We run laser cleaning cells on customers' sites, rent them out and repair them ourselves. We need a floor-mounted six-axis robot arm with a laser scanning head, to strip rust and paint from large metal parts.

1. Volume is 300 a year. This is a middle-priced machine.
2. It carries 20 kg at the tool face, head included, with the load's centre up to 120 mm in front of that face and 100 mm off its axis.
3. Reach is at least 1,500 mm from the base axis to the wrist centre. It covers a full turn about the base with no dead sector.
4. The three main axes reach at least 170°/s and the wrist axes 300°/s.
5. It returns to a point within ±0.1 mm.
6. The head takes a pulsed 200 W fibre laser at 1,064 nm, whose fibre ends in a 12 mm ferrule. It sweeps a line at least 80 mm wide.
7. With the head fitted, the wrist tilts at least 85° and rolls at least 160° either way.
8. Mass is at most 270 kg. Our floor plates have four M16 anchors on a 260 mm square. The tool face follows ISO 9409-1-50-4-M6.
9. Controller and laser stand in separate cabinets. Motor supply is 200 V, and the arm's motor and encoder leads must unplug at the base.
10. Cells are dusty and get hosed down: IP65.
11. Whatever spatter dirties is changed from outside the head. The fibre is replaced without dismantling a joint. The arm keeps its joint positions with the power off, also through five minutes of service on whatever stores them.
12. Running a main axis into its end stop at full speed must not cost us a main structural part.
13. The maker has general machining, sheet, welding and assembly shops, and can buy from foundries, forges, moulders, gear cutters, platers and board makers.

## Design

**What the load asks of each joint**

The worst case is the arm stretched out level with 20 kg at the tool. I estimate 933 N m at axis 2 and 341 N m at axis 3, to be confirmed by weighing. With the wrist bent a little, the load's centre reaches 143 mm further out than the tool face, which adds up to 20 × 9.81 × 0.143 = 28 N m to each.

At the wrist the load's centre lies 205 mm out from axis 5 and 100 mm aside, so 228 mm away. That gives 20 × 9.81 × 0.228 = 45 N m on axes 4 and 5, to which the wrist's own weight adds about 2, and 20 N m on axis 6. Axis 1 stands upright and only accelerates the arm.

Repeatability is an angle problem: 0.1 mm at 1.7 m is 12 seconds of arc. That rules out ordinary gearboxes. The main axes get cycloidal reducers and the wrist gets strain wave units.

**An elbow that leaves its middle free**

The shoulder stands 150 mm forward of axis 1. The lower arm is 790 mm long, and the forearm runs 745 mm along an axis 190 mm above the elbow. Reach is 150 + 790 + √(190² + 745²) = 1,709 mm.

A straight elbow, with the forearm's axis crossing axis 3, would be simpler. But the motor and reducer of axis 3 meet at the middle plane, in a boss of 88 mm radius, and would block the hollow forearm joint. At 190 mm the forearm's axis passes 102 mm clear of that boss, which leaves room for the wrist's leads and for motor 4.

The price is upward travel. The cable bridge at the elbow would strike the lower arm soon after 100°, so axis 3 stops at 95° up.

**Drives from floor to wrist**

- Axis 1: a 2 kW motor stands 88 mm off centre and drives through 20 and 68 teeth and a 36.75:1 hollow reducer. A coaxial motor would save two gears but fill the bore that thirteen leads need. Rated torque is 950 N m. The peak of 2,450 N m on an estimated 160 kg m² reaches full speed in about 0.2 s. The reducer's bearing takes 2,450 N m of tilting, against about 1,100 standing still; peaks, 3,060 from axis 2 plus inertia forces, must be worked out against its 4,900.
- Axis 2: the same motor through 145:1 gives 9.5 × 145 = 1,378 N m, or 1,170 after losses, against 961 needed.
- Axis 3: 1.2 kW through 126:1 gives 400 N m, against 369.
- Axis 4: 400 W through a 44 to 60 spur pair and 50:1. The reducer limits it to 51 N m. A second bearing on the nose ring shares the forearm's tilting moment.
- Axes 5 and 6: 400 W each, rated 52 and 33 N m. A motor coaxial with axis 5 would end at least 209 mm off the middle plane, while the side cover ends at 125. So both motors lie back in the forearm and drive by toothed belts. Axis 6 continues through a cross shaft and mitre gears, and the controller cancels its coupling with axis 5.

**Iron below, aluminium above**

Base and turret are ductile iron, because their weight doesn't load axes 2 and 3. The castings beyond them are A356 aluminium; iron there would weigh over two and a half times as much.

At 300 a year the links and covers are sand castings. Dies would cost too much for so few, and weldments would need jigs for every curved shell. The castings carry about 3 mm of stock on machined faces and 1.2° of draft.

The lower arm is a closed box about 140 × 70 mm at its neck, with 12 mm walls. Under axis 1's peak torque its shear stress is 2,450,000 / (2 × 128 × 58 × 12) = 14 MPa. The edges of the hand holes see about four times that, so their fatigue must be worked out.

Its shoulder joint holds by friction: eighteen M10 bolts at 38 kN pass 18 × 38 × 0.15 × 61 = 6,260 N m, twice the drive's peak. A hard steel ring under their heads protects the aluminium.

Small parts follow their shapes. Most sheet pieces are laser cut, round ones turned, and blocks milled, mostly from 6061.

**Stops meant to give way first**

A fixed post in the path of axis 1's stop pin would end travel near 173°. Instead the pin pushes a slide to 30 mm past the middle of a channel, onto a buffer, and travel ends at 182.5° either way.

Axes 2 and 3 meet polyurethane buffers on soft C45 pins. At the shoulder the drive's peak gives 3,060 / 0.135 = 22.7 kN, and 22,700 × 20 / 2,651 = 171 MPa at the root of the 30 mm stub, which it bears, as soft C45 yields at about 305. A full-speed blow should bend the stub and spare the casting. The pin is then drawn out by its M8 thread.

**Leads inside, fibre outside**

Motor leads run inside the arm, except where they cross the top of the turret, in a jacket or to motors 1 and 2. A metre of them lies coiled in the base, so ±180° twists them 180° a metre; they must be rated for 360. About 0.8 m shares axis 4's ±270°, or 338° a metre, so that length must be measured.

Taking the fibre the same way would look tidier. But the wrist has no hollow path to the tool, and the loop under the elbow cap turns at about 30 mm radius. So fibre and scanner lead run outside in a 32 mm conduit. Two posts hold it clear of the shoulder and elbow, and it slides through acetal rings in five clamps. I specify a robot-grade fibre for 50 mm bends, since a common one needs far more room.

**Drawing the line of light**

The beam leaves a collimator, meets a fixed mirror and a swinging one, and passes an F-theta lens of 160 mm focal length. One milled block holds collimator and mirrors in line. The mirror swings ±9° and the beam ±18°, so the line is 2 × 160 × 0.314 = 100 mm wide. The protective window sits under a ring that unscrews from the front. The emission lamp can't be changed that way, since its leads end inside the head. So a clear, sealed cap of 18 mm covers all of it that stands out, takes the spatter and unscrews from the front too.

**Bought parts, assembly and service**

Motors, reducers, belts, mitre gears, bearings, seals, optics and connectors are bought.

The turret goes onto the base with reducer 1 already in it. Then come the shoulder drive and lower arm, the elbow with drives 3 and 4, the forearm, and the wrist with its belts. The head follows. The harness is laid before its clips and covers close.

Motors 5 and 6 are reached under the side covers and motor 3 under its cup. The encoder cell is changed from outside the base, while a store on the board keeps the turn counts.

**Check against the brief**

1. Volume: suits sand castings and machining. Price: not costed, quotes needed.
2. Payload: to be tested. On estimated masses axes 2 and 6 hold the load, but axes 3, 4 and 5 have only about a tenth in hand, and the conduit's pull comes on top. Weighing and that pull must confirm them, or they need larger drives.
3. Reach: met, 1,709 mm against 1,500. Full turn: drive and stop allow ±180°; whether the conduit's loop follows all of it is to be tested.
4. Speed: met by gearing, at least 190°/s on the main axes (170 asked) and 360°/s at the wrist (300).
5. Repeatability: to be tested. Axis 1's spur gears leave 0.24 / 68 / 36.75 × 1,709 = 0.16 mm of play, most of the 0.2 mm band, and must mesh closer.
6. Line width: met by calculation, 100 mm against 80. Laser: the ferrule fits; heating of the optics at 200 W is to be tested.
7. Wrist with head: to be tested. The controller allows ±95° of tilt and ±180° of roll, with an estimated 20 mm left between head and forearm; the conduit's loop must follow all of it.
8. Mass: met on an estimated 235 kg of 270. Anchors and tool face: met, with a 260 mm square and four M6 on 50 mm.
9. Supply and unplugging: met, with two sockets at the back of the base.
10. IP65: to be tested. Covers have gaskets, shafts have seals, and a drain empties the well under the turret. Motors 1 and 2, outside, must be ordered to IP65.
11. Window: met. Lamp: met, as the clear cap that takes its spatter unscrews from the front. Fibre: met, as no joint is opened, but its 20 mm plug passes the head fitting's 24 mm bore only with the 6 mm scanner lead drawn out first. Position memory: about eight minutes estimated, to be tested.
12. Full-speed stop: not shown, to be tested. Axis 1 brings 160 × 3.32² / 2 = 880 J, closes its small buffer and needs a part that yields. The elbow's aluminium boss must be shown to outlast its stub. Pins, buffers, slide and keeper are spent parts.
13. Shops: met. Castings, gears, plating and boards are bought, as are the catalogue parts, and the rest is made in-house.

The weak spots stay open. The conduit's tightest bend is about 60 mm by estimate, close to the fibre's 50, and must be measured through the whole range. Axes 4 to 6 have no hard stops, so the controller alone protects the wrist's leads and the conduit. They need stops or safety-rated limits. The lower arm's hand holes want a strain test.

design.py (build123d, millimetres) builds the pieces and their assembly, and ends with product, the parts list, where each made piece names the folder of its shop programs. Its other words: bodies: what moves as one, the first standing still; joins: how the copies of a body hold; joints: a tree, each at 0 in the pose drawn; stops: copies that meet at the end of a range; couples: gears, screws, belts and cables; cables: drawn only; order: each copy with the way it comes from, and how far; show: about six seconds of the product at work; stands: false if it is held, hung or bolted down; mounted: what a wall, door or bench holds; yearly: how many are made in a year; spec: the ratings, loads, sizes and flows of such a product; drives: what moves each axis; tools: tool points with their payload; unit: two parts of one bought reducer or screw. Part 1 of 5:

FILE: design.py
"""Six-axis arm of the 20 kg class with a scanning head for laser cleaning."""

import math
from bisect import bisect
from dataclasses import dataclass
from functools import cache
from itertools import accumulate
from types import SimpleNamespace as Sizes

from build123d import *


def polar(r, angle, at=(0, 0)):
    return at[0] + r * math.cos(math.radians(angle)), at[1] + r * math.sin(math.radians(angle))


def ring_of(pcd, count, start=0, at=(0, 0)):
    return [polar(pcd / 2, start + 360 * k / count, at) for k in range(count)]


def grid(w, h, at=(0, 0)):
    return [(at[0] + i * w / 2, at[1] + j * h / 2) for i, j in ((-1, -1), (1, -1), (1, 1), (-1, 1))]


def oblong(w, h, r, at=(0, 0)):
    """An outline is a list of circles (x, y, r), counter-clockwise, joined by tangents; a negative r is a hollow."""
    return [(x, y, r) for x, y in grid(w - 2 * r, h - 2 * r, at)]


# ---------------------------------------------------------------- screws: ISO 4762, with the holes of ISO 273 and DIN 974
PITCH = {3: 0.5, 4: 0.7, 5: 0.8, 6: 1, 8: 1.25, 10: 1.5, 12: 1.75}
HEAD_D = {3: 5.5, 4: 7, 5: 8.5, 6: 10, 8: 13, 10: 16, 12: 18}
KEY_AF = {3: 2.5, 4: 3, 5: 4, 6: 5, 8: 6, 10: 8, 12: 10}
CLEAR_D = {3: 3.4, 4: 4.5, 5: 5.5, 6: 6.6, 8: 9, 10: 11, 12: 13.5}
SINK_D = {3: 6.5, 4: 8, 5: 10, 6: 11, 8: 15, 10: 18, 12: 20}


def thread(male, d, pitch, start, end):
    return {"male": male, "d": d, "pitch": pitch, "from": start.position, "to": end.position}


@dataclass
class Bolts:
    """A pattern of screws. seat: the plane under their heads, Z toward the heads. grip: from there to the tapped face. through: that wall, if it is tapped through."""

    d: int
    length: float
    grip: float
    seat: Location
    spots: list
    through: float = 0
    sink: float = 0

    def __post_init__(self):
        self.places = [self.seat * Pos(x, y) for x, y in self.spots]
        self.pitch, self.sink = PITCH[self.d], self.sink or SINK_D[self.d]
        self.depth = self.through or math.ceil(self.length - self.grip + 1.5 * self.pitch)
        self.core = round(self.d - self.pitch + 0.01, 1)
        self.drilled = self.depth + math.ceil(3 * self.pitch)

    def taps(self):
        r, c, top = self.d / 2, self.core / 2, -self.grip
        end = [(0, top - self.depth)] if self.through else [(c, top - self.depth), (c, top - self.drilled), (0, top - self.drilled - 0.6 * c)]
        hole = turned([(0, top + 0.1), (r, top + 0.1), (r, top - self.depth), *end])
        return [place * hole for place in self.places]

    def threads(self, frame):
        """The tapped holes, as a bought part that stands at frame lists them."""
        return [thread(False, self.d, self.pitch, *(frame.inverse() * place * Pos(0, 0, -self.grip - z) for z in (0, self.depth))) for place in self.places]

    def holes(self, above=0.0):
        """Clearance holes, counterbored from that far above the seat."""
        r, low = CLEAR_D[self.d] / 2, -self.grip - 0.1
        top = [(r, 0), (self.sink / 2, 0), (self.sink / 2, above), (0, above)] if above else [(r, 0.1), (0, 0.1)]
        hole = turned([(0, low), (r, low), *top])
        return [place * hole for place in self.places]


@dataclass
class Reamed:
    """Reamed holes, each down from a place whose Z points out of the piece."""

    d: float
    depth: float
    places: list

    def holes(self):
        r = self.d / 2
        hole = turned([(0, 2), (r, 2), (r, -self.depth), (0, -self.depth - 0.6 * r)])
        return [place * hole for place in self.places]


@dataclass
class Slot:
    """A milled slot for a dowel, down from a place whose Z points out of the piece; it runs along that place's X."""

    width: float
    depth: float
    place: Location

    def side(self):
        return [(s * SLOT_FLOAT, 0, self.width / 2) for s in (-1, 1)]

    def holes(self):
        return [self.place * prism(self.side(), -self.depth, 2)]


@dataclass
class Port:
    """A grease port for a screw plug, down from a place whose Z points out of the piece; it is drilled on to its depth."""

    place: Location
    depth: float

    def hole(self):
        r, core = GREASE_PLUG[0] / 2, (GREASE_PLUG[0] - PLUG_PITCH) / 2
        return self.place * turned([(0, 2), (r, 2), (r, -PLUG_TAP), (core, -PLUG_TAP), (core, -self.depth), (0, -self.depth - 0.6 * core)])


def radial(r, angle, z, at=(0, 0)):
    """A place on a round wall, with Z outward."""
    return Location(Plane((*polar(r, angle, at), z), z_dir=(*polar(1, angle), 0)))


def dowel_seats(size, places, tight=False, depth=0):
    """A dowel stands half in the piece that it is pressed into, and half in the one that slides onto it."""
    return Reamed(size[0] + (-PRESS if tight else PLAY) / 2, depth or size[1] / 2 + 0.5, places)


def gauge_holes(*places):
    """At an axis's zero, a hole in each of its two links lines up with the pins of the setting gauge."""
    return Reamed(*GAUGE_HOLE, list(places))


# ---------------------------------------------------------------- axes and pose
SHOULDER_OUT, SHOULDER_UP = 150, 490
ARM_LENGTH, ELBOW_OFFSET, FOREARM_LENGTH, FLANGE_OUT = 790, 190, 745, 85
POSE = (-8, 18, 146, 0, 70, 7.5)  # each axis, from its zero

# Each link lies in its own XY plane, with Z toward the side of the cable bridges; its pieces share its origin.
ALONG_X, AGAINST_X, UPRIGHT, OVER = Rot(0, 90, 0), Rot(0, -90, 0), Rot(90, 0, 0), Rot(180, 0, 0)  # Z turned to +X, -X, -Y, -Z
ACROSS = ALONG_X * Rot(0, 0, 90)  # a sketch in Y and Z that rises along X
BASE = Rot(0, 0, -POSE[0])
TURRET = BASE * Rot(0, 0, POSE[0])
SHOULDER = Pos(-SHOULDER_OUT, 0, SHOULDER_UP) * UPRIGHT
ARM = SHOULDER * Rot(0, 0, 90 + POSE[1])
ELBOW = ARM * Pos(ARM_LENGTH, 0, 0) * Rot(0, 0, POSE[2])
AXIS_4 = Pos(0, -ELBOW_OFFSET, 0)
FORE = ELBOW * AXIS_4 * Rot(POSE[3], 0, 0)
AXIS_5 = Pos(FOREARM_LENGTH, 0, 0)
WRIST = FORE * AXIS_5 * Rot(0, 0, -POSE[4])
FLANGE = WRIST * Pos(FLANGE_OUT, 0, 0) * Rot(-POSE[5], 0, 0)

# ---------------------------------------------------------------- sizes that many pieces share
DRAFT = math.tan(math.radians(1.2))
STOCK, BLEND, SMALL_BLEND = 3, 10, 3  # left on castings for machining; the radii of their inside corners
COVER_WALL, GASKET, GASKET_SHEET = 4.5, 0.8, 1  # gaskets as squeezed and as cut
LEAD_IN, PLAY, PRESS = 0.8, 0.04, 0.04  # chamfer of seats; what a pilot is under its bore, and a pressed seat over it
BACKLASH, HUB_FILLET = 0.06, 1  # of each spur gear, in modules; between a pinion and its hub
DOWEL, SMALL_DOWEL, SET_SCREW, END_SCREW, GAUGE_HOLE = (6, 12), (4, 8), (5, 6), (5, 12), (3, 5)
SLOT_FLOAT = 0.5  # how far a dowel may lie off the middle of its slot
GREASE_PLUG, PLUG_PITCH, PLUG_TAP, GREASE_WAY = (10, 8), 1, 11, 6
# The stops lie a little beyond the controller's ranges. That of axis 1 is a hardened pin. Those of axes 2 and 3 are pins of soft steel in polyurethane buffers:
# they bear the drive's peak torque, and a blow at full speed bends the stub and spares the boss. The pin is then drawn by its thread and changed
STOP_PIN, PIN_DEPTH, STOP_SEAT = (20, 40), 28, 72
SHOULDER_STOP, ELBOW_STOP = Sizes(stub=30, shank=40, buffer=42, boss=30), Sizes(stub=24, shank=36, buffer=36, boss=28)
STUB_H, STUB_ROOT, SHANK_L, SHANK_PLAY, BUFFER_H, BUFFER_SQUEEZE = 32, 1.5, 50, 0.08, 30, 0.4
PULLER_THREAD = Bolts(8, 10, 0, Pos(0, 0, STUB_H), [(0, 0)])
BOARD_T, BOARD_CORNER, BOARD_HOLE, STANDOFF_H, STANDOFF_D, STANDOFF_STUD, CLINCH_H = 1.6, 2, 3.2, 8, 4.2, 6, 10

# ---------------------------------------------------------------- bought drives, to catalogue sizes
MAIN_MOTOR = Sizes(frame=130, flange=13, body=116, stator=112, brake=158, length=190, cap=92, pilot=110, pilot_h=6, pcd=145, screw=8,
                   collar=25, collar_h=9, shaft=19, shaft_l=50, key=6, key_l=(12, 48), rotor=58, end=6, power=140, signal=175, grams=(6200, 1500, 400, 1900))
ELBOW_MOTOR = Sizes(frame=80, flange=9, body=78, stator=127, brake=161, length=185, cap=60, pilot=70, pilot_h=3, pcd=90, screw=6,
                    collar=20, collar_h=5, shaft=16, shaft_l=35, key=5, key_l=(8, 33), rotor=40, end=5, power=144, signal=173, grams=(3050, 650, 200, 1000))
WRIST_MOTOR = Sizes(frame=60, flange=7, body=60, stator=70, brake=100, length=122, cap=54, pilot=50, pilot_h=3, pcd=70, screw=5,
                    collar=17, collar_h=5, shaft=14, shaft_l=28, key=5, key_l=(16.5, 27.5), rotor=28, end=5, power=85, signal=111, grams=(950, 350, 120, 280))
POWER_PLUG, SIGNAL_PLUG = Sizes(thread=32, pitch=1.5, nut=40, body=32, foot=14, length=73, cable=12), Sizes(thread=12, pitch=1, nut=17, body=15, foot=4, length=42, cable=5)
PLUG_THREAD, FLAT_PLUG, FLAT_PLUG_SIDE = 8, (11, 14, 16), 9  # the plugs of the small motors, and how far they stand off the middle
KEY_RISE, KEY_ROOM, KEY_L = {5: 2.0, 6: 2.5}, 0.3, 10  # DIN 6885: how far a key stands over its shaft, and the room above it
# Reducers: the flange seats on z = 0, the output looks up. pin: the dowel in the output, and its angle. way: radius and angle of the grease way through it.
REDUCER_1 = Sizes(od=250, flange=26, pcd=233, count=12, screw=10, spigot=199, back=17, nose=208, front=51, output=176, face=57,
                  out_pcd=142, out_count=9, out_screw=12, bore=73, cover=5, ratio=36.75, pin=(DOWEL, 180), way=(80, -100), grams=(8600, 9600, 1300))
REDUCER_2 = Sizes(od=221, flange=22, pcd=203, count=12, screw=10, spigot=186, back=38, nose=182, front=36, output=160, face=43,
                  out_pcd=122, out_count=18, out_step=17, out_screw=10, bore=35, cover=0, ratio=145, pin=(DOWEL, 120), way=(61, 240), grams=(5700, 7050, 350))
REDUCER_3 = Sizes(od=159, flange=18, pcd=145, count=12, screw=6, spigot=133, back=28, nose=130, front=30, output=112, face=37,
                  out_pcd=82, out_count=9, out_screw=10, bore=29, cover=0, ratio=126, pin=(DOWEL, 180), way=(41, 20), grams=(2900, 3200, 200))
REDUCER_4 = Sizes(od=115, flange=9, pcd=102, count=12, screw=4, spigot=90, back=27.5, nose=90, front=20, output=76, face=23,
                  out_pcd=57, out_count=12, out_screw=4, bore=36, cover=11, ratio=50, pin=(SMALL_DOWEL, 15), way=None, grams=(1280, 570, 200))
WRIST_REDUCER = Sizes(od=95, flange=8, pcd=84, count=8, screw=4, spigot=74, back=15, nose=74, front=18, output=62, face=21,
                      out_pcd=46, out_count=8, out_screw=4, bore=19, cover=4, ratio_5=100, ratio_6=50, pin=(SMALL_DOWEL, 67.5), way=None, grams=(680, 520, 100))
HUB_1 = Sizes(d=96, top=24, thick=12, pilot=62, pilot_h=5, bore=54, pcd=78, tail=40)  # the hollow input of reducer 1
HUB_4 = Sizes(d=42, top=33.5, bore=29, pcd=35.5, recess=70, recess_h=2)  # the hollow input of reducer 4, and the pilot in its back
STUB_L, STUB_SHOULDER, INPUT_WEB = 12, 20, 12  # keyed shaft ends in the wrist; the web of an input gear under its end screw


def output_spots(r):
    """The threads in a reducer's output: evenly spaced, but on reducer 2 in three groups."""
    if r is not REDUCER_2:
        return ring_of(r.out_pcd, r.out_count)
    count = r.out_count // 3
    return [spot for k in range(count) for spot in ring_of(r.out_pcd, 3, 60 + r.out_step * (k - (count - 1) / 2))]


def pin_place(reducer, output=Pos()):
    """Where the dowel stands on a reducer's output."""
    return output * Pos(*polar(reducer.out_pcd / 2, reducer.pin[1]), reducer.face)


def pin_seat(reducer, output):
    """The hole for that dowel in the link that the output carries."""
    return dowel_seats(reducer.pin[0], [pin_place(reducer, output) * OVER])


def pin_slot(reducer, output):
    """On axes 1 to 4 that hole is a slot toward the axis: the pilot centres the link, and the dowel only clocks it"""
    seat = pin_seat(reducer, output)
    return Slot(seat.d, seat.depth, pin_place(reducer, output) * Rot(0, 0, reducer.pin[1]) * OVER)


# ---------------------------------------------------------------- base
FOOT, FOOT_H, FOOT_CORNER = 312, 16, 12
ANCHORS, ANCHOR_D, ANCHOR_SPOT, ANCHOR_Z = grid(260, 260), 18, 32, 14  # for M16 anchors
FLOOR_PINS, FLOOR_PIN_D = [(-95, 142), (95, -142)], 12
FOOT_NOTCH_D, FOOT_NOTCH_OUT = 12, FOOT / 2 + 2
FOOT_NOTCHES = [spot for s in (-1, 1) for spot in ((-78, s * FOOT_NOTCH_OUT), (34, s * FOOT_NOTCH_OUT), (-FOOT_NOTCH_OUT, s * 51))]
BARREL_R, BASE_TOP, BASE_WALL, WELL_R = 155, 204, 21, 134
BOX_W, BOX_BACK, BOX_TOP, BOX_WALL, BOX_FLANGE = 200, 229, 200, 15, 18
BASE_DECK, DECK_UNDER, SPIGOT_TOP = 150, 122, 154
FLOOR_PLATE_D, FLOOR_PLATE_T, FLOOR_RECESS = 292, 1.52, (294, 6)  # shuts the barrel, and the harness's coil lies on it
FLOOR_BOLTS = Bolts(4, 10, FLOOR_PLATE_T, Pos(0, 0, FLOOR_RECESS[1] - FLOOR_PLATE_T) * OVER, ring_of(282, 6, 30))
PLATE = Pos(BOX_BACK, 0, 108) * ALONG_X * Rot(0, 0, 90)  # the back of the base: X across, Y up
PLATE_SIZE, PLATE_T, PLATE_WINDOW = (188, 168), 4.76, (150, 130)
PLATE_BOLTS = Bolts(5, 12, PLATE_T + GASKET, PLATE * Pos(0, 0, PLATE_T + GASKET), [*grid(170, 150), (0, 75), (0, -75), (85, 0), (-85, 0)])
SOCKET_AT, SOCKET_CUT, SOCKET_HOLES, SOCKET_LEVERS = (0, -40), (112, 35), (130, 32), 57  # heavy-duty connector, size 24 B, and its width over the levers
SOCKET_BOLTS = Bolts(4, 8, 4, PLATE * Pos(0, 0, GASKET + PLATE_T + 4), grid(*SOCKET_HOLES, SOCKET_AT), PLATE_T)
MODULE_W, SOCKET_MODULES = 14.6, [(7, 1, 2)] * 3 + [(5, 1, 3)] + [(2.5, 2, 6)] * 2  # contacts of 70, 40 and 10 A: their size, columns and rows
ROUND_SOCKET_AT, ROUND_SOCKET_D, ROUND_SOCKET_HOLE, ROUND_SOCKET_THREAD = (-16, 10), 20, 20.3, 9  # M23 signal connector on a thread M20
SOCKET_BACK, LOCK_NUT_T = 16, 3
EARTH_BOLT = Bolts(5, 16, 1, PLATE * Pos(0, 0, GASKET + PLATE_T + 1), [(52, 8)], PLATE_T)
EARTH_LUG, LOCK_WASHER, EARTH_NUT = Sizes(hole=5.3, palm=8.5, t=1.7, end=15.75, tube=4.8, bore=3.1, barrel=7), (5.1, 9.2, 1.2), (8, 4.7)
EARTH_STACK, EARTH_SPOT = EARTH_LUG.t + LOCK_WASHER[2], 24  # lug and lock washer, on a bare spot face
BASE_EARTH_BOLT = Bolts(5, 12, EARTH_STACK, Pos(0, 0, 110 - EARTH_STACK) * OVER, [(84, -54)], sink=EARTH_SPOT)
BACKUP_BOARD, BACKUP_AT = (124, 36), PLATE * Pos(0, 44, GASKET + PLATE_T - CLINCH_H) * OVER
BACKUP_BOLTS = Bolts(3, 6, BOARD_T, BACKUP_AT * Pos(0, 0, BOARD_T), grid(BACKUP_BOARD[0] - 9, BACKUP_BOARD[1] - 9))
BACKUP_PLUGS, BACKUP_INLET, BOARD_PLUG_H = [(x, 10) for x in range(-40, 41, 16)], (-16, -11), 8
# The encoders' cell lies in a holder in the connector plate, and is changed from outside under a screw cap
CELL, CELL_AT, CELL_INLET = (14.5, 50.5), (-56, 8), (-46, -11)  # size AA to IEC 60086
HOLDER = Sizes(flange=26, flange_h=3, thread=12, back=43, floor=38.5, bore=15.2, neck=9, cap=24, top=15)
SLEEVE_D, SLEEVE_BORE, SLEEVE_TOP, SLEEVE_COLLAR, SLEEVE_PRESS, SLEEVE_TRACK = 50, 44, 264.5, (54, 4), 0.07, 248
# The trailing stop of axis 1: a slide in a channel on the box, between two buffers
STOP_PAD, STOP_TOP, CHANNEL_AT, CHANNEL_W, CHANNEL_FLOOR, CHANNEL_CORNER = oblong(62, 190, 8, (197, 0)), 217, (185, 0), 26, 197, 3.2
SLIDE = Sizes(play=0.5, foot=44, post=24, ledge=4.5, top=230.5, travel=30)
END_BUFFER = (8.5, 20, 25)
CHANNEL_L = SLIDE.foot + 2 * (SLIDE.travel + END_BUFFER[2])
CHANNEL = oblong(CHANNEL_W, CHANNEL_L, CHANNEL_CORNER, CHANNEL_AT)
KEEPER, KEEPER_T = oblong(32, 120, 3, (210, 0)), 6.35  # it holds the slide down as the pin, pushing above the buffer, tips it
KEEPER_BOLTS = Bolts(6, 20, KEEPER_T, Pos(0, 0, STOP_TOP + KEEPER_T), [(212, y) for y in (-45, 0, 45)])
CARRIER_1_BOLTS = Bolts(12, 40, 22, Pos(0, 0, BASE_DECK - 22) * OVER, ring_of(REDUCER_1.out_pcd, REDUCER_1.out_count))
OUTLET_1_Z, OUTLET_1_R = 134, 152.5  # the grease outlet of reducer 1, and the barrel's radius there
OUTLET_1 = Port(radial(OUTLET_1_R, -REDUCER_1.way[1], OUTLET_1_Z), OUTLET_1_R - REDUCER_1.way[0] + GREASE_WAY / 2)
BASE_GAUGE = gauge_holes(radial(151.5, 90, BASE_TOP - 12))
DRAIN_AT, DRAIN_D, DRAIN_MOUTH, DRAIN_DEPTH = radial(OUTLET_1_R, 70, BASE_DECK + 1), 8, 10, 25  # lets water out of the well before it rises to the seal of reducer 1

# ---------------------------------------------------------------- turret
SKIRT_R, SKIRT_Z, DRUM_R, DRUM_TOP, DECK_Z = 162, (207, 224), 152, 256, 284
DOG, DOG_W, DOG_PIN_R, DOG_SEAT = [(-187, 243, 13), (-130, 240, 13), (-130, 267, 13), (-187, 265, 13)], 90, 183, 232
DOG_PIN_AT = Pos(-DOG_PIN_R, 0, DOG_SEAT) * OVER
DOG_FLAT, DOG_FLUTES, DOG_FLUTE_D = oblong(44, DOG_W + 20, 1, (-186, 0)), [(-207, y) for y in (-24, 24)], 20
SKIRT_PADS = [(oblong(26, 14, 3, (x, 226)), reach) for x, reach in ((0, 160), (-108, 107))]
STOPS_2 = [polar(182, a) for a in (-52.6, -70.8)]  # the lower arm's edges come to them just past each end of its range
STOP_BOSS_2, SHANK_FLOOR = [(*at, SHOULDER_STOP.boss) for at in STOPS_2], STOP_SEAT - SHANK_L - 10  # under each shank the boss stays solid this far
NECK = [(-144, 246, 120, 246, -132, 142, 2, 2), (-154, 268, 70, 268, -112, 112, 1.9, 2), (-163, 292, -22, 292, -72, 78, 2, 2.2),
        (-177, 328, -34, 328, -46, 56, 2.6, 2.6), (-204, 378, -46, 378, -24, 36, 3, 3), (-232, 430, -66, 430, -14, 26, 3, 3)]
NECK_ROOM = [(-144, 276, -40, 276, -62, 68, 2, 2.2), (-152, 298, -42, 298, -52, 56, 2.1, 2.3), (-165, 330, -47, 330, -33, 42, 2.6, 2.6),
             (-190, 378, -60, 378, -11, 23, 3, 3)]
NECK_WINDOW, DOG_ROOM = [(-118, 316, 22), (-88, 316, 22)], oblong(60, 60, 8, (-138, 0))
RING_R, RING_Z, RING_FLOOR, MOTOR_PAD_D = 113, (-20, 36), -4, 176
RING_PADS, RING_PAD_H = [(128, 126, 30), (180, 116, 52), (226, 116, 20)], 30  # angle, reach and width of each
SNOUT, SNOUT_IN, SNOUT_AT, SNOUT_BORE, SNOUT_MOUTH = [(160, -199, 36), (184, -199, 38)], 100, (184, -199), 42, 56
SNOUT_WEB, SNOUT_WEB_END = oblong(12, 42, 3, (126, -207)), 130
SNOUT_SEAT_D, SNOUT_SEAT_Z = 46, 150  # for the sealing insert
GEAR_ROOM_R, GEAR_ROOM_Z, MOTOR_1_Z, PINION_HOLE, PINION_FLOOR = 132, (235, 262), 279, 56, 226
GEAR_1 = Sizes(module=2, teeth=68, pinion=20, width=16, pinion_width=20, hub=30)
MOTOR_1_X = GEAR_1.module * (GEAR_1.teeth + GEAR_1.pinion) / 2
MOTOR_1_SEAT, MOTOR_1_BULGE = oblong(154, 160, 10, (97, 0)), oblong(142, 44, 8, (91, 262))  # the bulge carries stock under the whole flange, which shuts the gear room
# Over the sleeve: the seal in a boss under the roof, a lip, and on that the sealing insert
SEAL_1, SEAL_1_Z, SEAL_BOSS_D, SLEEVE_HOLE, SLEEVE_LIP_D, SLEEVE_LIP_Z = (SLEEVE_D, 72, 8), 256, 88, 54, 46, (266, 269)
SLEEVE_MOUTH_D, SLEEVE_HOLE_TOP = 58, 308
CASE_1, CASE_2 = Pos(0, 0, SKIRT_Z[0]) * OVER, SHOULDER * Pos(0, 0, RING_Z[1])
MOTOR_1, MOTOR_2 = Pos(MOTOR_1_X, 0, MOTOR_1_Z) * OVER * Rot(0, 0, -90), SHOULDER * Pos(0, 0, RING_Z[0]) * Rot(0, 0, -90)
GEAR_1_AT = Pos(0, 0, SKIRT_Z[0] + HUB_1.top)


def case_bolts(reducer, place, length, through=0):
    return Bolts(reducer.screw, length, reducer.flange, place * Pos(0, 0, reducer.flange), ring_of(reducer.pcd, reducer.count, 180 / reducer.count), through)


def motor_bolts(motor, place, length, through=0):
    return Bolts(motor.screw, length, motor.flange, place * Pos(0, 0, -motor.flange) * OVER, ring_of(motor.pcd, 4, 45), through)


CASE_1_BOLTS, CASE_2_BOLTS = case_bolts(REDUCER_1, CASE_1, 40), case_bolts(REDUCER_2, CASE_2, 40)
MOTOR_1_BOLTS, MOTOR_2_BOLTS = motor_bolts(MAIN_MOTOR, MOTOR_1, 25), motor_bolts(MAIN_MOTOR, MOTOR_2, 25, 16)
GEAR_1_BOLTS = Bolts(6, 25, GEAR_1.width, Pos(0, 0, GEAR_1.width), ring_of(HUB_1.pcd, 6))
# Grease goes in on the motor's side of each main reducer, and leaves through its output
INLET_1, INLET_2 = Port(radial(DRUM_R, 40, 246), 24), Port(SHOULDER * Pos(0, 76, RING_Z[0]) * OVER, RING_FLOOR - RING_Z[0] + 2)
BASE_PIN = pin_slot(REDUCER_1, CASE_1)

# ---------------------------------------------------------------- cable bridges
BRIDGE_BACK, BRIDGE_FLOOR, BRIDGE_RIM, BRIDGE_WALL, BRIDGE_WINDOW = 180, 188, 205, 5.5, 76
BRIDGE_SEAT, BOSS_D, SNOUT_PAD_D = 217, 17, 74
SHOULDER_BRIDGE = [(0, 0, 100), (-30, -250, -150), (146, -220, 20), (208, -222, 18), (240, -172, 16), (620, 250, -551)]
SHOULDER_CROWN = dict(eave=224, top=254, bevel=30, roof=[((0, 0, 248), -46, 3)])
SHOULDER_BOLTS = Bolts(5, 20, BRIDGE_SEAT - BRIDGE_RIM, Pos(0, 0, BRIDGE_SEAT),
                       [*(polar(91, a) for a in (55, 118, 181, 244)), (44, -108), (99, -157), (129, -210), (208, -231), (229, -151), (166, -81)])
SNOUT_BOLTS = Bolts(6, 20, 7, Pos(0, 0, BRIDGE_BACK + 7), ring_of(60, 4, 0, SNOUT_AT))
SNOUT_DOWELS = [Pos(*at, BRIDGE_BACK) for at in ring_of(60, 2, 45, SNOUT_AT)]
SHOULDER_SPARE_BOLTS = Bolts(6, 6, 0, Pos(0, 0, 232), [(140, -172), (215, -143)], 8, 13)
STALK_AT, STALK_D, STALK_BORE, STALK_FLANGE_R, STALK_Z = (172, -181), (88, 76), 62, 64, (76, 85)
ELBOW_BRIDGE = [(0, 0, 90), (384, 336, 598), (*STALK_AT, 40), (204, -20, -112)]
ELBOW_CROWN = dict(eave=217, top=248, bevel=30, roof=[((8, -44, 246), -22, 4), ((8, -44, 246), 162, 8), ((166, -185, 232), -39, 14)])
ELBOW_COVER_BOLTS = Bolts(5, 16, 8, Pos(0, 0, BRIDGE_RIM + 8),
                          [*(polar(81, a) for a in (10, 85, 146, 195)), (89, -58), (118, -107), (164, -141), (201, -193), (146, -203), (76, -165), (-5, -106)])
STALK_PCD = 116
STALK_BOLTS = Bolts(5, 20, STALK_Z[1] - STALK_Z[0], Pos(0, 0, STALK_Z[1]), [polar(STALK_PCD / 2, a, STALK_AT) for a in range(-149, 86, 39)])
STALK_DOWELS = [Pos(*polar(STALK_PCD / 2, a, STALK_AT), STALK_Z[0]) for a in (30, 62)]
SNOUT_PINS, STALK_PINS = dowel_seats(DOWEL, [SHOULDER * place for place in SNOUT_DOWELS], True), dowel_seats(DOWEL, STALK_DOWELS, True)
SHOULDER_BRIDGE_PINS, ELBOW_BRIDGE_PINS = (dowel_seats(DOWEL, [place * OVER for place in places], depth=10) for places in (SNOUT_DOWELS, STALK_DOWELS))

# ---------------------------------------------------------------- lower arm
ARM_SIDE = [(0, 0, 101), (500, -4073, -4000), (ARM_LENGTH, 0, 80), (628, 121, -60), (230, -1393, 1500)]
ARM_Z, ARM_PARTING, ARM_FACE, ARM_WALL = (76, 150), 112, 147, 12
HUB_TOP, HUB_SEAT, HUB_PILOT_H, SEAL_RECESS = 174, 96, 3, 4
# Each hub: its place, the boss outside, the pad inside, the opening for bolts and harness, and its reducer
HUBS = [Sizes(at=(0, 0), d=184, pad=180, opening=146, reducer=REDUCER_2), Sizes(at=(ARM_LENGTH, 0), d=140, pad=132, opening=106, reducer=REDUCER_3)]
HUB_SEAL_W, HUB_RING_T, HUB_RING_PLAY = 6, 4.76, 2
# Bolts of class 12.9, drawn to 38 kN each on a hard ring that spreads their load. With a friction of 0.15 the shoulder's eighteen pass 6200 N m and the elbow's nine 2100,
# which is five times their reducers' rating
HUB_BOLTS = [Bolts(10, 40, HUB_SEAT + HUB_RING_T - ARM_Z[0] - HUB_PILOT_H, Pos(*h.at, HUB_SEAT + HUB_RING_T), output_spots(h.reducer)) for h in HUBS]
ARM_COVER = [(120, 64, 18), (260, 72, 138), (622, -50, 14), (650, 24, 20), (230, -2117, 2200)]
ARM_CROWN = dict(eave=161, top=178, bevel=9, roof=[((360, 7, 176), 77.6, 6), ((360, 7, 176), -102.4, 6)])
# The arm is a closed box, for torsion; round hand holes under its cover lead to the two harness clips and the earth screw
ARM_WINDOWS, ARM_LAND = [(275, 12, 32), (460, 12, 32), (368, 12, 20)], 18
ARM_COVER_BOLTS = Bolts(5, 16, 7, Pos(0, 0, ARM_Z[1] + 7), [(656, 14), (550, 49), (470, 59), (370, 68), (222, 72), (126, 72), (236, -53), (370, -55), (470, -55), (550, -52)])
ARM_SPARE_BOLTS = Bolts(6, 10, 0, Pos(0, 0, 164), [(566, 24), (566, -22), (334, 48), (268, 48)], 11, 13)  # close the threads for the user's fittings
LUG_ANGLE, LUG_R, LUG_W, LUG_Z = 165, 143, 36, (92, 160)
LUG_THREAD, LUG_SCREW, LUG_SCREW_OUT = Bolts(8, 12, 0, Rot(0, 0, LUG_ANGLE) * Pos(LUG_R, -8, 148) * ALONG_X, [(0, 0)]), (8, 16), 6
MARK_ANGLE, MARK_R, MARK_W, HUB_BAND_Z = 82, 105, 30, 120
HUB_BAND = [(0, 0, 90), (*polar(MARK_R - 4, MARK_ANGLE + 8), 4), (*polar(MARK_R - 80, 120), 80), (*polar(MARK_R - 4, LUG_ANGLE - 14), 4)]
OUTLET_Z, OUTLET_RIB = 87.5, (20, 97)  # the grease outlets of reducers 2 and 3 run outward in a rib
HUB_OUTLETS = [Port(radial(side[2] - 0.5, hub.reducer.way[1], OUTLET_Z, hub.at), side[2] - hub.reducer.way[0] + GREASE_WAY / 2) for hub, side in zip(HUBS, ARM_SIDE[::2])]
HUB_OUTPUTS = [Pos(*hub.at, ARM_Z[0] + HUB_PILOT_H - hub.reducer.face) for hub in HUBS]
HUB_PINS = [pin_slot(hub.reducer, output) for hub, output in zip(HUBS, HUB_OUTPUTS)]
ARM_GAUGE = gauge_holes(radial(MARK_R - 0.4, MARK_ANGLE, 92), radial(ARM_SIDE[2][2] - 0.5, 90, 88, HUBS[1].at))
TURRET_GAUGE = gauge_holes(radial(SKIRT_R, 90, SKIRT_Z[0] + 8), SHOULDER * radial(RING_PADS[1][1] + 0.6, 90 + MARK_ANGLE, 22))
ARM_EARTH_BOLT = Bolts(5, 12, EARTH_STACK, Pos(0, 0, 99 + EARTH_STACK), [(ARM_WINDOWS[2][0], 18)], sink=EARTH_SPOT)

# ---------------------------------------------------------------- clips that hold the harness on both sides of axes 1, 2 and 3
CLIP, WIDE_CLIP, CONDUIT_CLIP = (Sizes(bore=bore, wall=2, width=15, reach=reach, foot=2, boss=22) for bore, reach in ((23, 25), (40, 32), (32, 27)))
SHOULDER_CLIP, ELBOW_CLIP = Pos(100, -102, 210) * Rot(0, 0, 135), Pos(76, -102, 210) * Rot(0, 0, 130)  # their X lies along the harness
ARM_CLIPS = [Pos(x, 0, 113) for x, _, _ in ARM_WINDOWS[:2]]
BASE_CLIP, NECK_CLIP = Rot(0, 0, -45) * Pos(80, 0, 78) * Rot(0, 0, 90) * OVER, Pos(-1, 0, 293) * ALONG_X
NECK_CLIP_PAD, NECK_CLIP_PAD_END, NECK_CLIP_SPOTS = oblong(30, 40, 3, (-35, 288)), -48, (20, WIDE_CLIP.reach)


def clip_bolts(clips, through=0, c=CLIP):
    spots = [(clip.position.X - clips[0].position.X, c.reach) for clip in clips]
    return Bolts(6, 12, c.foot, clips[0] * Pos(0, 0, c.foot - c.bore / 2 - c.wall), spots, through, c.boss + 2)


SHOULDER_CLIP_BOLT, ELBOW_CLIP_BOLT, ARM_CLIP_BOLTS = clip_bolts([SHOULDER_CLIP], 14.5), clip_bolts([ELBOW_CLIP], 14.5), clip_bolts(ARM_CLIPS)
BASE_CLIP_BOLT, NECK_CLIP_BOLT = (clip_bolts([clip], c=WIDE_CLIP) for clip in (BASE_CLIP, NECK_CLIP))
# Like clips hold the conduit on the far wall of the connector box, and on two posts that keep it outside all that turns at axes 2 and 3
BOX_CLIP = Pos(196, BOX_W / 2 + CONDUIT_CLIP.bore / 2 + CONDUIT_CLIP.wall - 3, 70) * Rot(-90, 0, 0)
BOX_CLIP_FLAT = oblong(24, 54, 10, (0, 11))
BOX_CLIP_BOLT = clip_bolts([BOX_CLIP], BOX_WALL - 2.5, CONDUIT_CLIP)
POST_W, POST_T, POST_TOE, POST_FILLET, POST_SPOTS = 30, 20, (70, 16), 10, [(0, 36), (0, 60)]
# Each post: its seat, with Y along its toe; how far it leans from its toe; its length; the slant of its tip; and how its clip is turned on that
TURRET_POST = Sizes(seat=Pos(123, -20, RING_Z[0]) * Rot(0, 180, 0), lean=0, length=245, slant=30, turn=-90, through=0)
ARM_POST = Sizes(seat=Pos(390, -8, ARM_Z[0]) * Rot(0, 180, 0), lean=30, length=355, slant=-30, turn=0, through=ARM_WALL + 1)
POST_PAD, POST_LUG, POST_LUG_TOP = oblong(POST_T + 6, 94, 5, (0, 27)), oblong(42, 98, 5, (8, 27)), 8


def post_place(p):
    """Where a post stands: it lies along its own X, with its toe toward Y."""
    return p.seat * Rot(p.lean, 0, 0) * AGAINST_X


def post_tip(p):
    return p.seat * Rot(p.lean, 0, 0) * Pos(0, 0, p.length) * Rot(p.slant, 0, 0)


def post_clip(p):
    return post_tip(p) * Rot(0, 0, p.turn) * Pos(0, -CONDUIT_CLIP.reach, CONDUIT_CLIP.bore / 2 + CONDUIT_CLIP.wall)


def post_clip_bolt(p):
    return clip_bolts([post_clip(p)], c=CONDUIT_CLIP)


def post_bolts(p):
    return Bolts(8, 30, POST_TOE[1], p.seat * Pos(0, 0, POST_TOE[1]), POST_SPOTS, p.through)


# ---------------------------------------------------------------- elbow
ELBOW_ROWS = [(47, -236, -78, -68, -62, 62, 2.6, 3), (98, -243, 10, -40, -69, 69, 2.7, 3.4), (150, -248, 108, -70, -71, 71, 2.7, 4),
              (197, -252, 189, -87, -71, 71, 2.5, 4.5), (232, -256, 232, -92, -67, 67, 2.2, 4.5), (245, -250, 245, -128, -58, 58, 2, 2.5)]
ELBOW_WALL, SEAM_LAND, MOUTH_TURN, ROOM_END = 7, 10, 20, 224
ROOM_ENDS = [(62, -230, -57, -69, -55, 55, 2.6, 3), (ROOM_END, -248, ROOM_END, -99, -61, 61, 2.3, 4.5)]
SEAM_TURN = math.degrees(math.atan2(ELBOW_ROWS[0][3] - ELBOW_ROWS[0][1], ELBOW_ROWS[0][2] - ELBOW_ROWS[0][0]))
SEAM = Pos((ELBOW_ROWS[0][0] + ELBOW_ROWS[0][2]) / 2, (ELBOW_ROWS[0][1] + ELBOW_ROWS[0][3]) / 2) * Rot(0, 0, SEAM_TURN) * Rot(-90, 0, 0)  # X along the seam, Z out of it
SEAM_L, SEAM_W = math.dist(ELBOW_ROWS[0][:2], ELBOW_ROWS[0][2:4]), 2 * ELBOW_ROWS[0][5]
CAP_RISE = [(0, 0, 0, 0), (14, 8, 2, 2), (30, 26, 8, 7), (44, 52, 20, 17), (53, 78, 38, 31), (57, 102, 62, 47)]  # height, and how far the dome has drawn in at its top, foot and sides
CAP_BOLTS = Bolts(5, 16, 7, Pos(0, 0, 7), [(x, s * y) for x, y in ((-85, 31), (-22, 53), (40, 52), (93, 23)) for s in (1, -1)])
CAP_NOTCHES = [[(x, y, CAP_BOLTS.sink / 2), (*polar(16, math.degrees(math.atan2(3 * y, x)), (x, y)), CAP_BOLTS.sink / 2)] for x, y in CAP_BOLTS.spots]
NOSE_R, NOSE_END, NOSE_BORE, SEAT_4 = 69, 258, 116, 249
# The nose ring ends the nose, and reaches on into the forearm's neck with the second bearing of axis 4
NOSE_RING = Sizes(rim=268, end=318, tube=112, relief=93, recess=263, pilot=270, head=4.4)
NOSE_RING_BOLTS = Bolts(4, 16, NOSE_RING.rim - NOSE_RING.head - NOSE_END, Pos(0, 0, NOSE_RING.rim - NOSE_RING.head), ring_of(124, 12))
NOSE_RING_AT, GAUGE_4 = AXIS_4 * ACROSS, 75
NOSE_RING_GAUGE = gauge_holes(radial(NOSE_R, GAUGE_4, (NOSE_END + NOSE_RING.rim) / 2))
ELBOW_LAND, ELBOW_LAND_Z = [(*STALK_AT, 40), (44, -194, 16)], 68  # a flat rib that runs back from the stalk
STOP_3_R, STOP_3_ANGLE = 120.5, -30.8
STOP_3, STOP_3_ROOT = polar(STOP_3_R, STOP_3_ANGLE), polar(80, STOP_3_ANGLE)
# Just past the ends of the range the lower arm comes to it with its front edge, and with a nose on its back whose face points at the axis
STOP_NOSE, STOP_NOSE_AT, STOP_NOSE_Z = [(96, -6, 6), (160, -70, 6), (130, -6, 6)], Pos(ARM_LENGTH, 0) * Rot(0, 0, -135), 80
BOSS_R, SEAT_3, RECESS_3, FLOOR_3, MOTOR_3_Z, MOTOR_POCKET = 88, 42, 178, 12, -4, 116
CUP_SEAT, CUP_R, CUP_BODY_R, CUP_BACK_R, CUP_FLANGE, CUP_END = -74, 78, 63, 65, 8, -212
CUP_BOLTS = Bolts(5, 16, CUP_FLANGE, Pos(0, 0, CUP_SEAT - CUP_FLANGE) * OVER, ring_of(140, 4, 45))
CASE_3, MOTOR_3 = Pos(0, 0, SEAT_3), Pos(0, 0, MOTOR_3_Z) * Rot(0, 0, -90)
CASE_3_BOLTS, MOTOR_3_BOLTS = case_bolts(REDUCER_3, CASE_3, 30), motor_bolts(ELBOW_MOTOR, MOTOR_3, 20, FLOOR_3 - MOTOR_3_Z)
CASE_4 = AXIS_4 * Pos(SEAT_4, 0, 0) * ALONG_X * Rot(0, 0, 90)  # its X points to axis 3
CASE_4_BOLTS = case_bolts(REDUCER_4, CASE_4, 20)
GEAR_4 = Sizes(module=1, teeth=60, pinion=44, width=11, pinion_width=12, hub=26, recess=3)
MOTOR_4_OUT = GEAR_4.module * (GEAR_4.teeth + GEAR_4.pinion) / 2
GEAR_CASE_L, GEAR_CASE_WALL, GEAR_CASE_PILOT_H, PINION_4_END = 34, 10, 1.8, 31.5
GEAR_ROOM_4, PINION_ROOM_END, GUIDE_SEAL = 65, 32.3, (27, 37, 7)  # the pinion turns in a blind bore, so that the reducer's back shuts the case
GEAR_CASE_ON = Pos(0, 0, -REDUCER_4.back - GEAR_CASE_L)
GEAR_CASE_AT = CASE_4 * GEAR_CASE_ON
GEAR_CASE_BOLTS = Bolts(4, 40, GEAR_CASE_L, OVER, [polar(39.5, a) for a in (-90, -60, 60, 90)])
GEAR_CASE_SIDE = [(0, 0, 37), (*GEAR_CASE_BOLTS.spots[0], 5), (MOTOR_4_OUT + 24, -24, 7), (MOTOR_4_OUT + 24, 24, 7), (*GEAR_CASE_BOLTS.spots[-1], 5)]
MOTOR_4 = Pos(MOTOR_4_OUT, 0, 0) * Rot(0, 0, 90)
MOTOR_4_BOLTS = motor_bolts(WRIST_MOTOR, MOTOR_4, 16)
GEAR_4_AT = CASE_4 * Pos(0, 0, GEAR_4.recess - HUB_4.top - GEAR_4.width)
GEAR_4_BOLTS = Bolts(3, 12, GEAR_4.width - GEAR_4.recess, OVER, ring_of(HUB_4.pcd, 6))
GEAR_CASE_PORTS = [Port(Pos(polar(26, a)) * OVER, PLUG_TAP + 2) for a in (140, -140)]
INLET_3 = Port(Pos(47, 0, MOTOR_3_Z) * OVER, FLOOR_3 - MOTOR_3_Z + 2)  # beside the motor, under its cup
ELBOW_GAUGE = gauge_holes(radial(BOSS_R - 0.5, 90, 28))

# ---------------------------------------------------------------- conduit and its clamps
CONDUIT_D, CLAMP_BORE, CLAMP_H, CLAMP_W, CLAMP_RING, CLAMP_EAR, CLAMP_SPAN, CLAMP_L, CLAMP_FILLET = 32, 38, 22, 12, 4, 5, 55, 63, 1.7
GLIDE = Sizes(bore=34, mouth=39, flange=42, width=18, play=0.3)  # the conduit slides through a flared ring in each clamp
PORT_D, PORT_PITCH, FITTING = 32, 1.5, Sizes(thread=10, hex=41, hex_h=8, bore=24, socket=40, socket_l=26)
ELBOW_CLAMPS = [Pos(x, -252, 0) * UPRIGHT * Rot(0, 0, 90) for x in (110, 164)]
FORE_CLAMPS = [Pos(x, -64, 24) * UPRIGHT * Rot(0, 0, 90) for x in (430, 485)]
CUP_RIB_TURN, CUP_RIB_H = Rot(0, 0, 20), 16
CUP_CLAMP = CUP_RIB_TURN * Pos(0, 0, CUP_END - 12) * Rot(0, 180, 0) * Rot(10, 0, 0)  # leads the conduit over axis 3, behind the motor


def clamp_bolts(clamps):
    spots = [(s * CLAMP_SPAN / 2, -(clamp.position - clamps[0].position).length) for clamp in clamps for s in (-1, 1)]
    return Bolts(4, 35, CLAMP_H + CLAMP_EAR, clamps[0] * Pos(0, 0, CLAMP_H + CLAMP_EAR), spots)


ELBOW_CLAMP_BOLTS, FORE_CLAMP_BOLTS, CUP_CLAMP_BOLTS = clamp_bolts(ELBOW_CLAMPS), clamp_bolts(FORE_CLAMPS), clamp_bolts([CUP_CLAMP])

# ---------------------------------------------------------------- forearm
NECK_START, NECK_WALL_END, NECK_BORE, PILOT_H = 270, 282, 42, 2
NECK_HUB_BORE, NECK_GROOVE_D, NECK_GROOVE_END, NECK_BACK = 70, 115, 320, 331  # a hub for the second bearing, the groove round it for the nose ring, and the wall behind
BOND_GAP = 0.2  # round a bearing ring that finds its own place and is then held by retaining compound
CHEEK_R, CHEEK_IN, CHEEK_FLOOR, FORE_RIM, FORE_WALL, CROTCH = 64, 54, 62, 92, 6.5, 610
FORK_IN, FORK_PAD_D, FORK_FACE_D = 56, 110, 115  # the fork as cast; beside the wrist each cheek has a pad that is faced to CHEEK_IN
FORE_SIDE = [(330, -33, 26), (600, -854, -800), (FOREARM_LENGTH, 0, CHEEK_R), (600, 854, -800), (330, 33, 26)]
FORE_NECK = [(284, -65, 284, 65, -65, 65, 2, 2), (305, -69, 305, 69, -74, 74, 2.2, 2.2), (340, -69, 340, 69, -76, 76, 2.4, 2.4),
             (385, -64, 385, 64, -62, 62, 2.2, 2.2), (425, -54, 425, 54, -40, 40, 2, 2)]
FORE_CROWN = dict(eave=100, top=118, bevel=23, roof=[])
FORE_PANEL, PANEL_LEVELS = [(336, -26, 24), (396, -2, 42), (586, 41, 5), (336, 29, 24)], [(100, 0), (110, 1), (125, 15)]
VENTS, VENT_D = [(x, y) for x in (367, 380) for y in (-9, 0, 9, 18)], 4
MEMBRANE = (42, 0.3)  # keeps water out of the vents
EYE_AT, EYE_D, EYE_WALL = (644, 0), 36, 4.5
HATCH_D, HATCH_DEPTH = 70, 12  # in the crotch, bored for its sealing plug
CHEEK_SPOTS = [(x, s * y) for x, y in ((324, 50), (406, 50), (494, 48), (580, 47), (652, 49), (732, 55), (792, 32)) for s in (1, -1)]
CHEEK_BOSS_D, CLAMP_BOSS_H = 12, 17  # bosses inside keep the threads of the conduit clamps blind
CHEEK_BOLTS = {s: Bolts(4, 12, 4.5, Pos(0, 0, s * (FORE_RIM + 4.5)) * Rot(90 - 90 * s, 0, 0), CHEEK_SPOTS) for s in (1, -1)}
CHEEK_SPARE_BOLTS = {s: Bolts(5, 6, 0, Pos(0, 0, s * 111) * Rot(90 - 90 * s, 0, 0), [(x, s * -36) for x in (527, 551)], 6, 11) for s in (1, -1)}
PANEL_SPARE_BOLTS = {s: Bolts(5, 6, 0, Pos(0, 0, s * 120) * Rot(90 - 90 * s, 0, 0), [(447, s * 26)], 6, 11) for s in (1, -1)}
FORE_BOLTS = Bolts(4, 16, NECK_WALL_END - NECK_START - PILOT_H, Pos(NECK_WALL_END, 0, 0) * ALONG_X * Rot(0, 0, 90), ring_of(REDUCER_4.out_pcd, REDUCER_4.out_count))
GUIDE_D, GUIDE_BORE, GUIDE_L, GUIDE_SEAT, GUIDE_LIP = GUIDE_SEAL[0], 23, 100, 8, (46, 2)  # the cable guide of axis 4
GRIP_LANE = 5.5  # where the four leads lie in the sealing insert of the guide
CORD_GRIP, HEAD_GRIP = (Sizes(bore=bore, squeeze=1.6, length=12, collar=30, collar_h=2) for bore in (GUIDE_BORE, FITTING.bore))
TURRET_GRIP, SNOUT_GRIP = Sizes(bore=SLEEVE_HOLE, squeeze=1.6, length=MOTOR_1_Z - SLEEVE_LIP_Z[1], collar=45, collar_h=6), Sizes(bore=SNOUT_SEAT_D, squeeze=2.8, length=14, collar=0, collar_h=0)
# Belt drives, HTD 5M: on the near side (1) for axis 5, on the far side (-1) for axis 6
BELT_PITCH, BELT_W, BELT_LAND, BELT_BACK, BELT_TOOTH = 5, 9, 0.57, 1.17, (3, 2.06)
PULLEY_TEETH, PULLEY_W, PULLEY_END, PULLEY_FLANGE_D, PULLEY_FLANGE_T, PULLEY_HUB_D = 34, 10.5, 101, 58, 1.52, 26
END_DISC_T = 3.04  # the outer flange is also the end washer, which spans the bore and bears the whole preload of its screw
PULLEY_OD, PULLEY_GROOVE = PULLEY_TEETH * BELT_PITCH / math.pi - 2 * BELT_LAND, (3.4, 2.2)
BELT_SPAN = {1: 235, -1: 340}
SIDE = {1: Pos(), -1: OVER}
MOTOR_PAD_Z, MOTOR_PLATE, MOTOR_PLATE_T, MOTOR_PLATE_SHIFT, SLOT_L = 72, (128, 72), 6.35, -8, 6

MOTOR_WINDOW, MOTOR_PAD_CUT = (oblong(w, h, 8, (MOTOR_PLATE_SHIFT, 0)) for w, h in ((90, 66), (138, 80)))
MOTOR_PLATE_AT = {s: SIDE[s] * Pos(FOREARM_LENGTH - BELT_SPAN[s], 0, MOTOR_PAD_Z) for s in SIDE}
PLATE_SLOTS, WASHER_T = grid(108, 32, (MOTOR_PLATE_SHIFT, 0)), 1
MOTOR_PLATE_BOLTS = {s: Bolts(5, 16, MOTOR_PLATE_T + WASHER_T, MOTOR_PLATE_AT[s] * Pos(0, 0, MOTOR_PLATE_T + WASHER_T), PLATE_SLOTS, MOTOR_PAD_Z - CHEEK_IN) for s in SIDE}
WRIST_MOTOR_TURN = Rot(0, 0, 180)
WRIST_MOTOR_BOLTS = motor_bolts(WRIST_MOTOR, WRIST_MOTOR_TURN, 12, MOTOR_PLATE_T)
CHEEK_SEAT, CHEEK_PAD_D, SUPPORT, SUPPORT_RINGS = 64, 101, (80, 100, 10), (89.9, 90)  # the support is a thin section ball bearing
CASE_5 = AXIS_5 * Pos(0, 0, CHEEK_SEAT + WRIST_REDUCER.flange) * OVER
CASE_5_BOLTS = Bolts(4, 16, WRIST_REDUCER.flange, CASE_5 * OVER, ring_of(WRIST_REDUCER.pcd, WRIST_REDUCER.count, 22.5), CHEEK_SEAT - CHEEK_IN)
FORE_PIN = pin_slot(REDUCER_4, AXIS_4.inverse() * CASE_4)
FORE_GAUGE = gauge_holes(*(ACROSS * radial(NOSE_R, a, NECK_WALL_END) for a in (GAUGE_4, 172)), AXIS_5 * radial(CHEEK_R + 1, 90, FORK_IN + 5))

# ---------------------------------------------------------------- wrist
WRIST_R, WRIST_HALF, WRIST_HUB_D, WRIST_NOSE_R, SEAT_6 = 53, 53, 86, 49, 56
WRIST_ROOM_D, WRIST_SEAT, WRIST_OPENING = 72, 41, 58
OUTPUT_5_BOLTS = Bolts(4, 16, WRIST_HALF - PILOT_H - WRIST_SEAT, Pos(0, 0, WRIST_SEAT) * OVER, ring_of(WRIST_REDUCER.out_pcd, WRIST_REDUCER.out_count, 22.5), sink=10)
CASE_6 = Pos(SEAT_6, 0, 0) * ALONG_X
CASE_6_BOLTS = case_bolts(WRIST_REDUCER, CASE_6, 16)
SHIM = (14, 20, 0.5)  # under the hub of each mitre gear; chosen for the backlash
MITRE = Sizes(module=1.5, teeth=28, face=8, back=39.5, hub=28, web=3, recess=12)
CROSS_BEARING, CROSS_SHAFT_Z, CARRIER_FLANGE, CARRIER_NECK, CARRIER_BORE = (15, 32, 9), (40, 88), (86, 5), 44, 26  # on two sealed bearings 6002
CROSS_BEARING_Z, CROSS_INNER_D = (CROSS_SHAFT_Z[0], CROSS_SHAFT_Z[1] - CROSS_BEARING[2]), 20.4
# The end screws clamp the inner rings against the shaft's collar, so its seats end short of them; the outer rings have end float. The seal runs on the collar
CROSS_SEAL, CROSS_SEAL_Z, SEAT_SHORT, END_FLOAT = (18, 28, 7), 52, 0.3, 0.1
CARRIER_BOLTS = Bolts(4, 25, SUPPORT[2] + CARRIER_FLANGE[1], Pos(0, 0, WRIST_HALF + SUPPORT[2] + CARRIER_FLANGE[1]), ring_of(69, 6, 30))
WRIST_PORTS = [Port(radial(WRIST_R, a, 0), WRIST_R - WRIST_ROOM_D / 2 + 2) for a in (110, 170)]
OUTPUT_TURN = Rot(0, 0, 180 / WRIST_REDUCER.out_count)
WRIST_OUTPUT = AXIS_5.inverse() * CASE_5 * OUTPUT_TURN
WRIST_PIN = pin_seat(WRIST_REDUCER, WRIST_OUTPUT)
WRIST_GAUGE = gauge_holes(radial(WRIST_R - 0.8, 90, 42), ACROSS * radial(WRIST_NOSE_R, 180, SEAT_6 - 8))
# Tool flange to ISO 9409-1-50-4-M6
TOOL_D, TOOL_PCD, TOOL_PILOT, TOOL_T, TOOL_COLLAR = 63, 50, 31.5, 10, (70, 4)
TOOL_BOLTS = Bolts(4, 10, 3.6, Pos(0, 0, -4.4), ring_of(WRIST_REDUCER.out_pcd, WRIST_REDUCER.out_count, 22.5))
TOOL_OUTPUT = Pos(0, 0, PILOT_H - TOOL_T - WRIST_REDUCER.face) * OUTPUT_TURN
TOOL_PIN, TOOL_GAUGE = pin_seat(WRIST_REDUCER, TOOL_OUTPUT), gauge_holes(radial(TOOL_D / 2, 180, -3))

# ---------------------------------------------------------------- head: X out of the flange, Y down, Z along the beam
ADAPTER, ADAPTER_CORNER, ADAPTER_T, ADAPTER_PILOT_H = (108, 116), 6, 10, 4
ADAPTER_BOLTS = Bolts(6, 10, 3.5, Pos(0, 0, 3.5), ring_of(TOOL_PCD, 4, 45), TOOL_T - PILOT_H)
TOOL_DOWEL_AT, HEAD_DOWELS, HEAD_DOWEL_DEPTH = (TOOL_PCD / 2, 0), [(-44, 0), (44, 0)], 8
HEAD_W, HEAD_H, HEAD_Z, SIDE_PLATE_T, FRONT_PLATE_T, HEAD_CORNER = 94, 140, (-122, 158), 4.76, 6, 1.5
HEAD_WALL, HEAD_END, HEAD_FLOOR, HEAD_POCKET_R = 13, 8, 14, 10
FOAM_SHEET, REBATE, REBATE_W = 3, 2, 4  # both plates close metal to metal, on a ring of soft foam in a rebate
HEAD_RIM, HEAD_FRONT, HEAD_BED = ADAPTER_T + HEAD_W - SIDE_PLATE_T, HEAD_Z[1] - FRONT_PLATE_T, ADAPTER_T + HEAD_FLOOR
HEAD_SIDE = oblong(HEAD_H, HEAD_FRONT - HEAD_Z[0], HEAD_CORNER, (0, (HEAD_FRONT + HEAD_Z[0]) / 2))
HEAD_POCKET = oblong(HEAD_H - 2 * HEAD_WALL, HEAD_FRONT - HEAD_Z[0] - 2 * HEAD_END, HEAD_POCKET_R, (0, (HEAD_FRONT + HEAD_Z[0]) / 2))
HEAD_FACE, HEAD_WINDOW, HEAD_PORT = oblong(HEAD_W, HEAD_H, HEAD_CORNER, (ADAPTER_T + HEAD_W / 2, 0)), oblong(62, 78, 6, (61, -17)), (74, -34)
SPARE_PORT, BLANK = Pos(70, -HEAD_H / 2, -90) * UPRIGHT, Sizes(d=39, h=6, key=14)  # a second port on top, shut by a blanking plug
BONDED_SEAL = (5.7, 9, 1)  # under each head screw
HEAD_BOLTS = Bolts(5, 25, HEAD_FLOOR + BONDED_SEAL[2], ACROSS * Pos(0, 0, HEAD_BED + BONDED_SEAL[2]), grid(88, 96), ADAPTER_T)
SIDE_PLATE_BOLTS = Bolts(3, 12, SIDE_PLATE_T, ACROSS * Pos(0, 0, ADAPTER_T + HEAD_W), grid(128, 196))
FRONT_PLATE_BOLTS = Bolts(3, 10, FRONT_PLATE_T - 3.2, Pos(0, 0, HEAD_Z[1] - 3.2), grid(52, 128, (ADAPTER_T + HEAD_W / 2, 0)))
LENS_AT, LENS_RING_D, LENS_RING_L, APERTURE, LAMP_AT, LAMP_D, LAMP_PITCH, LAMP_L = (61, -32), 64, 16, 44, (84, 14), 8, 0.75, 18
LAMP_CAP = Sizes(thread=14, pitch=1, neck=5, rim=0.3, d=18, bore=8, room=8, top=10)  # takes the spatter for the lamp, and unscrews from the front
# The F-theta objective is held in the front plate by its lock ring; the lens ring screws onto it from outside, with the window between two O-rings
OBJECTIVE = Sizes(mount=39, pitch=1, back=-16, nose=56, face=7.5, rear_glass=32, front_glass=43, sag=2, lock=46, lock_t=4)
WINDOW_D, WINDOW_T, LENS_PLAY, O_RING, O_RING_GAP, THREAD_RELIEF = 50, 3, 0.4, (46, 2), 1.7, (0.4, 2)
WINDOW_SEAT = OBJECTIVE.face + 2 * O_RING_GAP + WINDOW_T
# The beam leaves the collimator, meets a fixed mirror and a swinging one, and passes the field lens
MIRROR_Z, MIRROR, BEAM_DROP = 122, (14, 20, 2), 24
BEAM_AT = (LENS_AT[0], LENS_AT[1] + BEAM_DROP)
BLOCK_Y, BLOCK_Z, BLOCK_TOP, BLOCK_POST = (-50, 16), (70, 140), 47, (82, 100)  # the post of the collimator: how far it reaches in X and in Z
BLOCK_BOLTS = Bolts(5, 25, 19, ACROSS * Pos(0, 0, HEAD_BED + 19), [(-42, 106), (8, 132)])
SCANNER, MIRROR_POST, FIBRE_PLUG_L = Sizes(d=22, depth=22, collar=26, collar_h=4, shaft=4), (8, 15), 48
BARREL = Sizes(d=30, collar=34, collar_h=4, length=80, bore=16, lens=25, lens_seat=7, ferrule=12, ferrule_l=20)
BARREL_AT = Pos(*BEAM_AT, BLOCK_POST[1] - BARREL.length)
BARREL_BORE_END = BLOCK_POST[1] + 0.5  # past the end of the barrel, which seats on its collar alone
SCANNER_AT, MIRROR_POST_AT = (ACROSS * Pos(y, MIRROR_Z, BLOCK_TOP) for y in (LENS_AT[1], BEAM_AT[1]))
DRIVER_BOARD, DRIVER_AT = (80, 44), ACROSS * Pos(28, 0, HEAD_BED + STANDOFF_H) * Rot(0, 0, 90)
DRIVER_BOLTS = Bolts(3, 6, BOARD_T, DRIVER_AT * Pos(0, 0, BOARD_T), grid(DRIVER_BOARD[0] - 9, DRIVER_BOARD[1] - 9))
DRIVER_PLUGS = {"supply": (-19, 15), "scanner": (22, 15), "lamp": (22, -15)}
DRIVER_STUDS = Bolts(3, STANDOFF_STUD, 0, DRIVER_AT * Pos(0, 0, -STANDOFF_H), DRIVER_BOLTS.spots)


def set_screw(place, wall):
    """A set screw whose tip bears at place, through a wall."""
    return Bolts(SET_SCREW[0], SET_SCREW[1], 0, place * Pos(0, 0, wall), [(0, 0)], wall)


def pinion_set_screw(gear, motor):
    return set_screw(Pos(0, motor.shaft / 2, motor.collar_h + 8) * Rot(-90, 0, 0), (gear.hub - motor.shaft) / 2)


PINION_1_SET, PINION_4_SET = pinion_set_screw(GEAR_1, MAIN_MOTOR), pinion_set_screw(GEAR_4, WRIST_MOTOR)
BLOCK_SETS = [set_screw(Pos(BLOCK_TOP - 11, LENS_AT[1] - SCANNER.d / 2, MIRROR_Z) * UPRIGHT, LENS_AT[1] - SCANNER.d / 2 - BLOCK_Y[0]),
              set_screw(Pos(BLOCK_TOP - 8, BEAM_AT[1], MIRROR_Z + MIRROR_POST[0] / 2), BLOCK_Z[1] - MIRROR_Z - MIRROR_POST[0] / 2),
              set_screw(Pos(BEAM_AT[0] + BARREL.d / 2, BEAM_AT[1], (BLOCK_Z[0] + BLOCK_POST[1]) / 2) * ALONG_X, BLOCK_POST[0] - BEAM_AT[0] - BARREL.d / 2)]
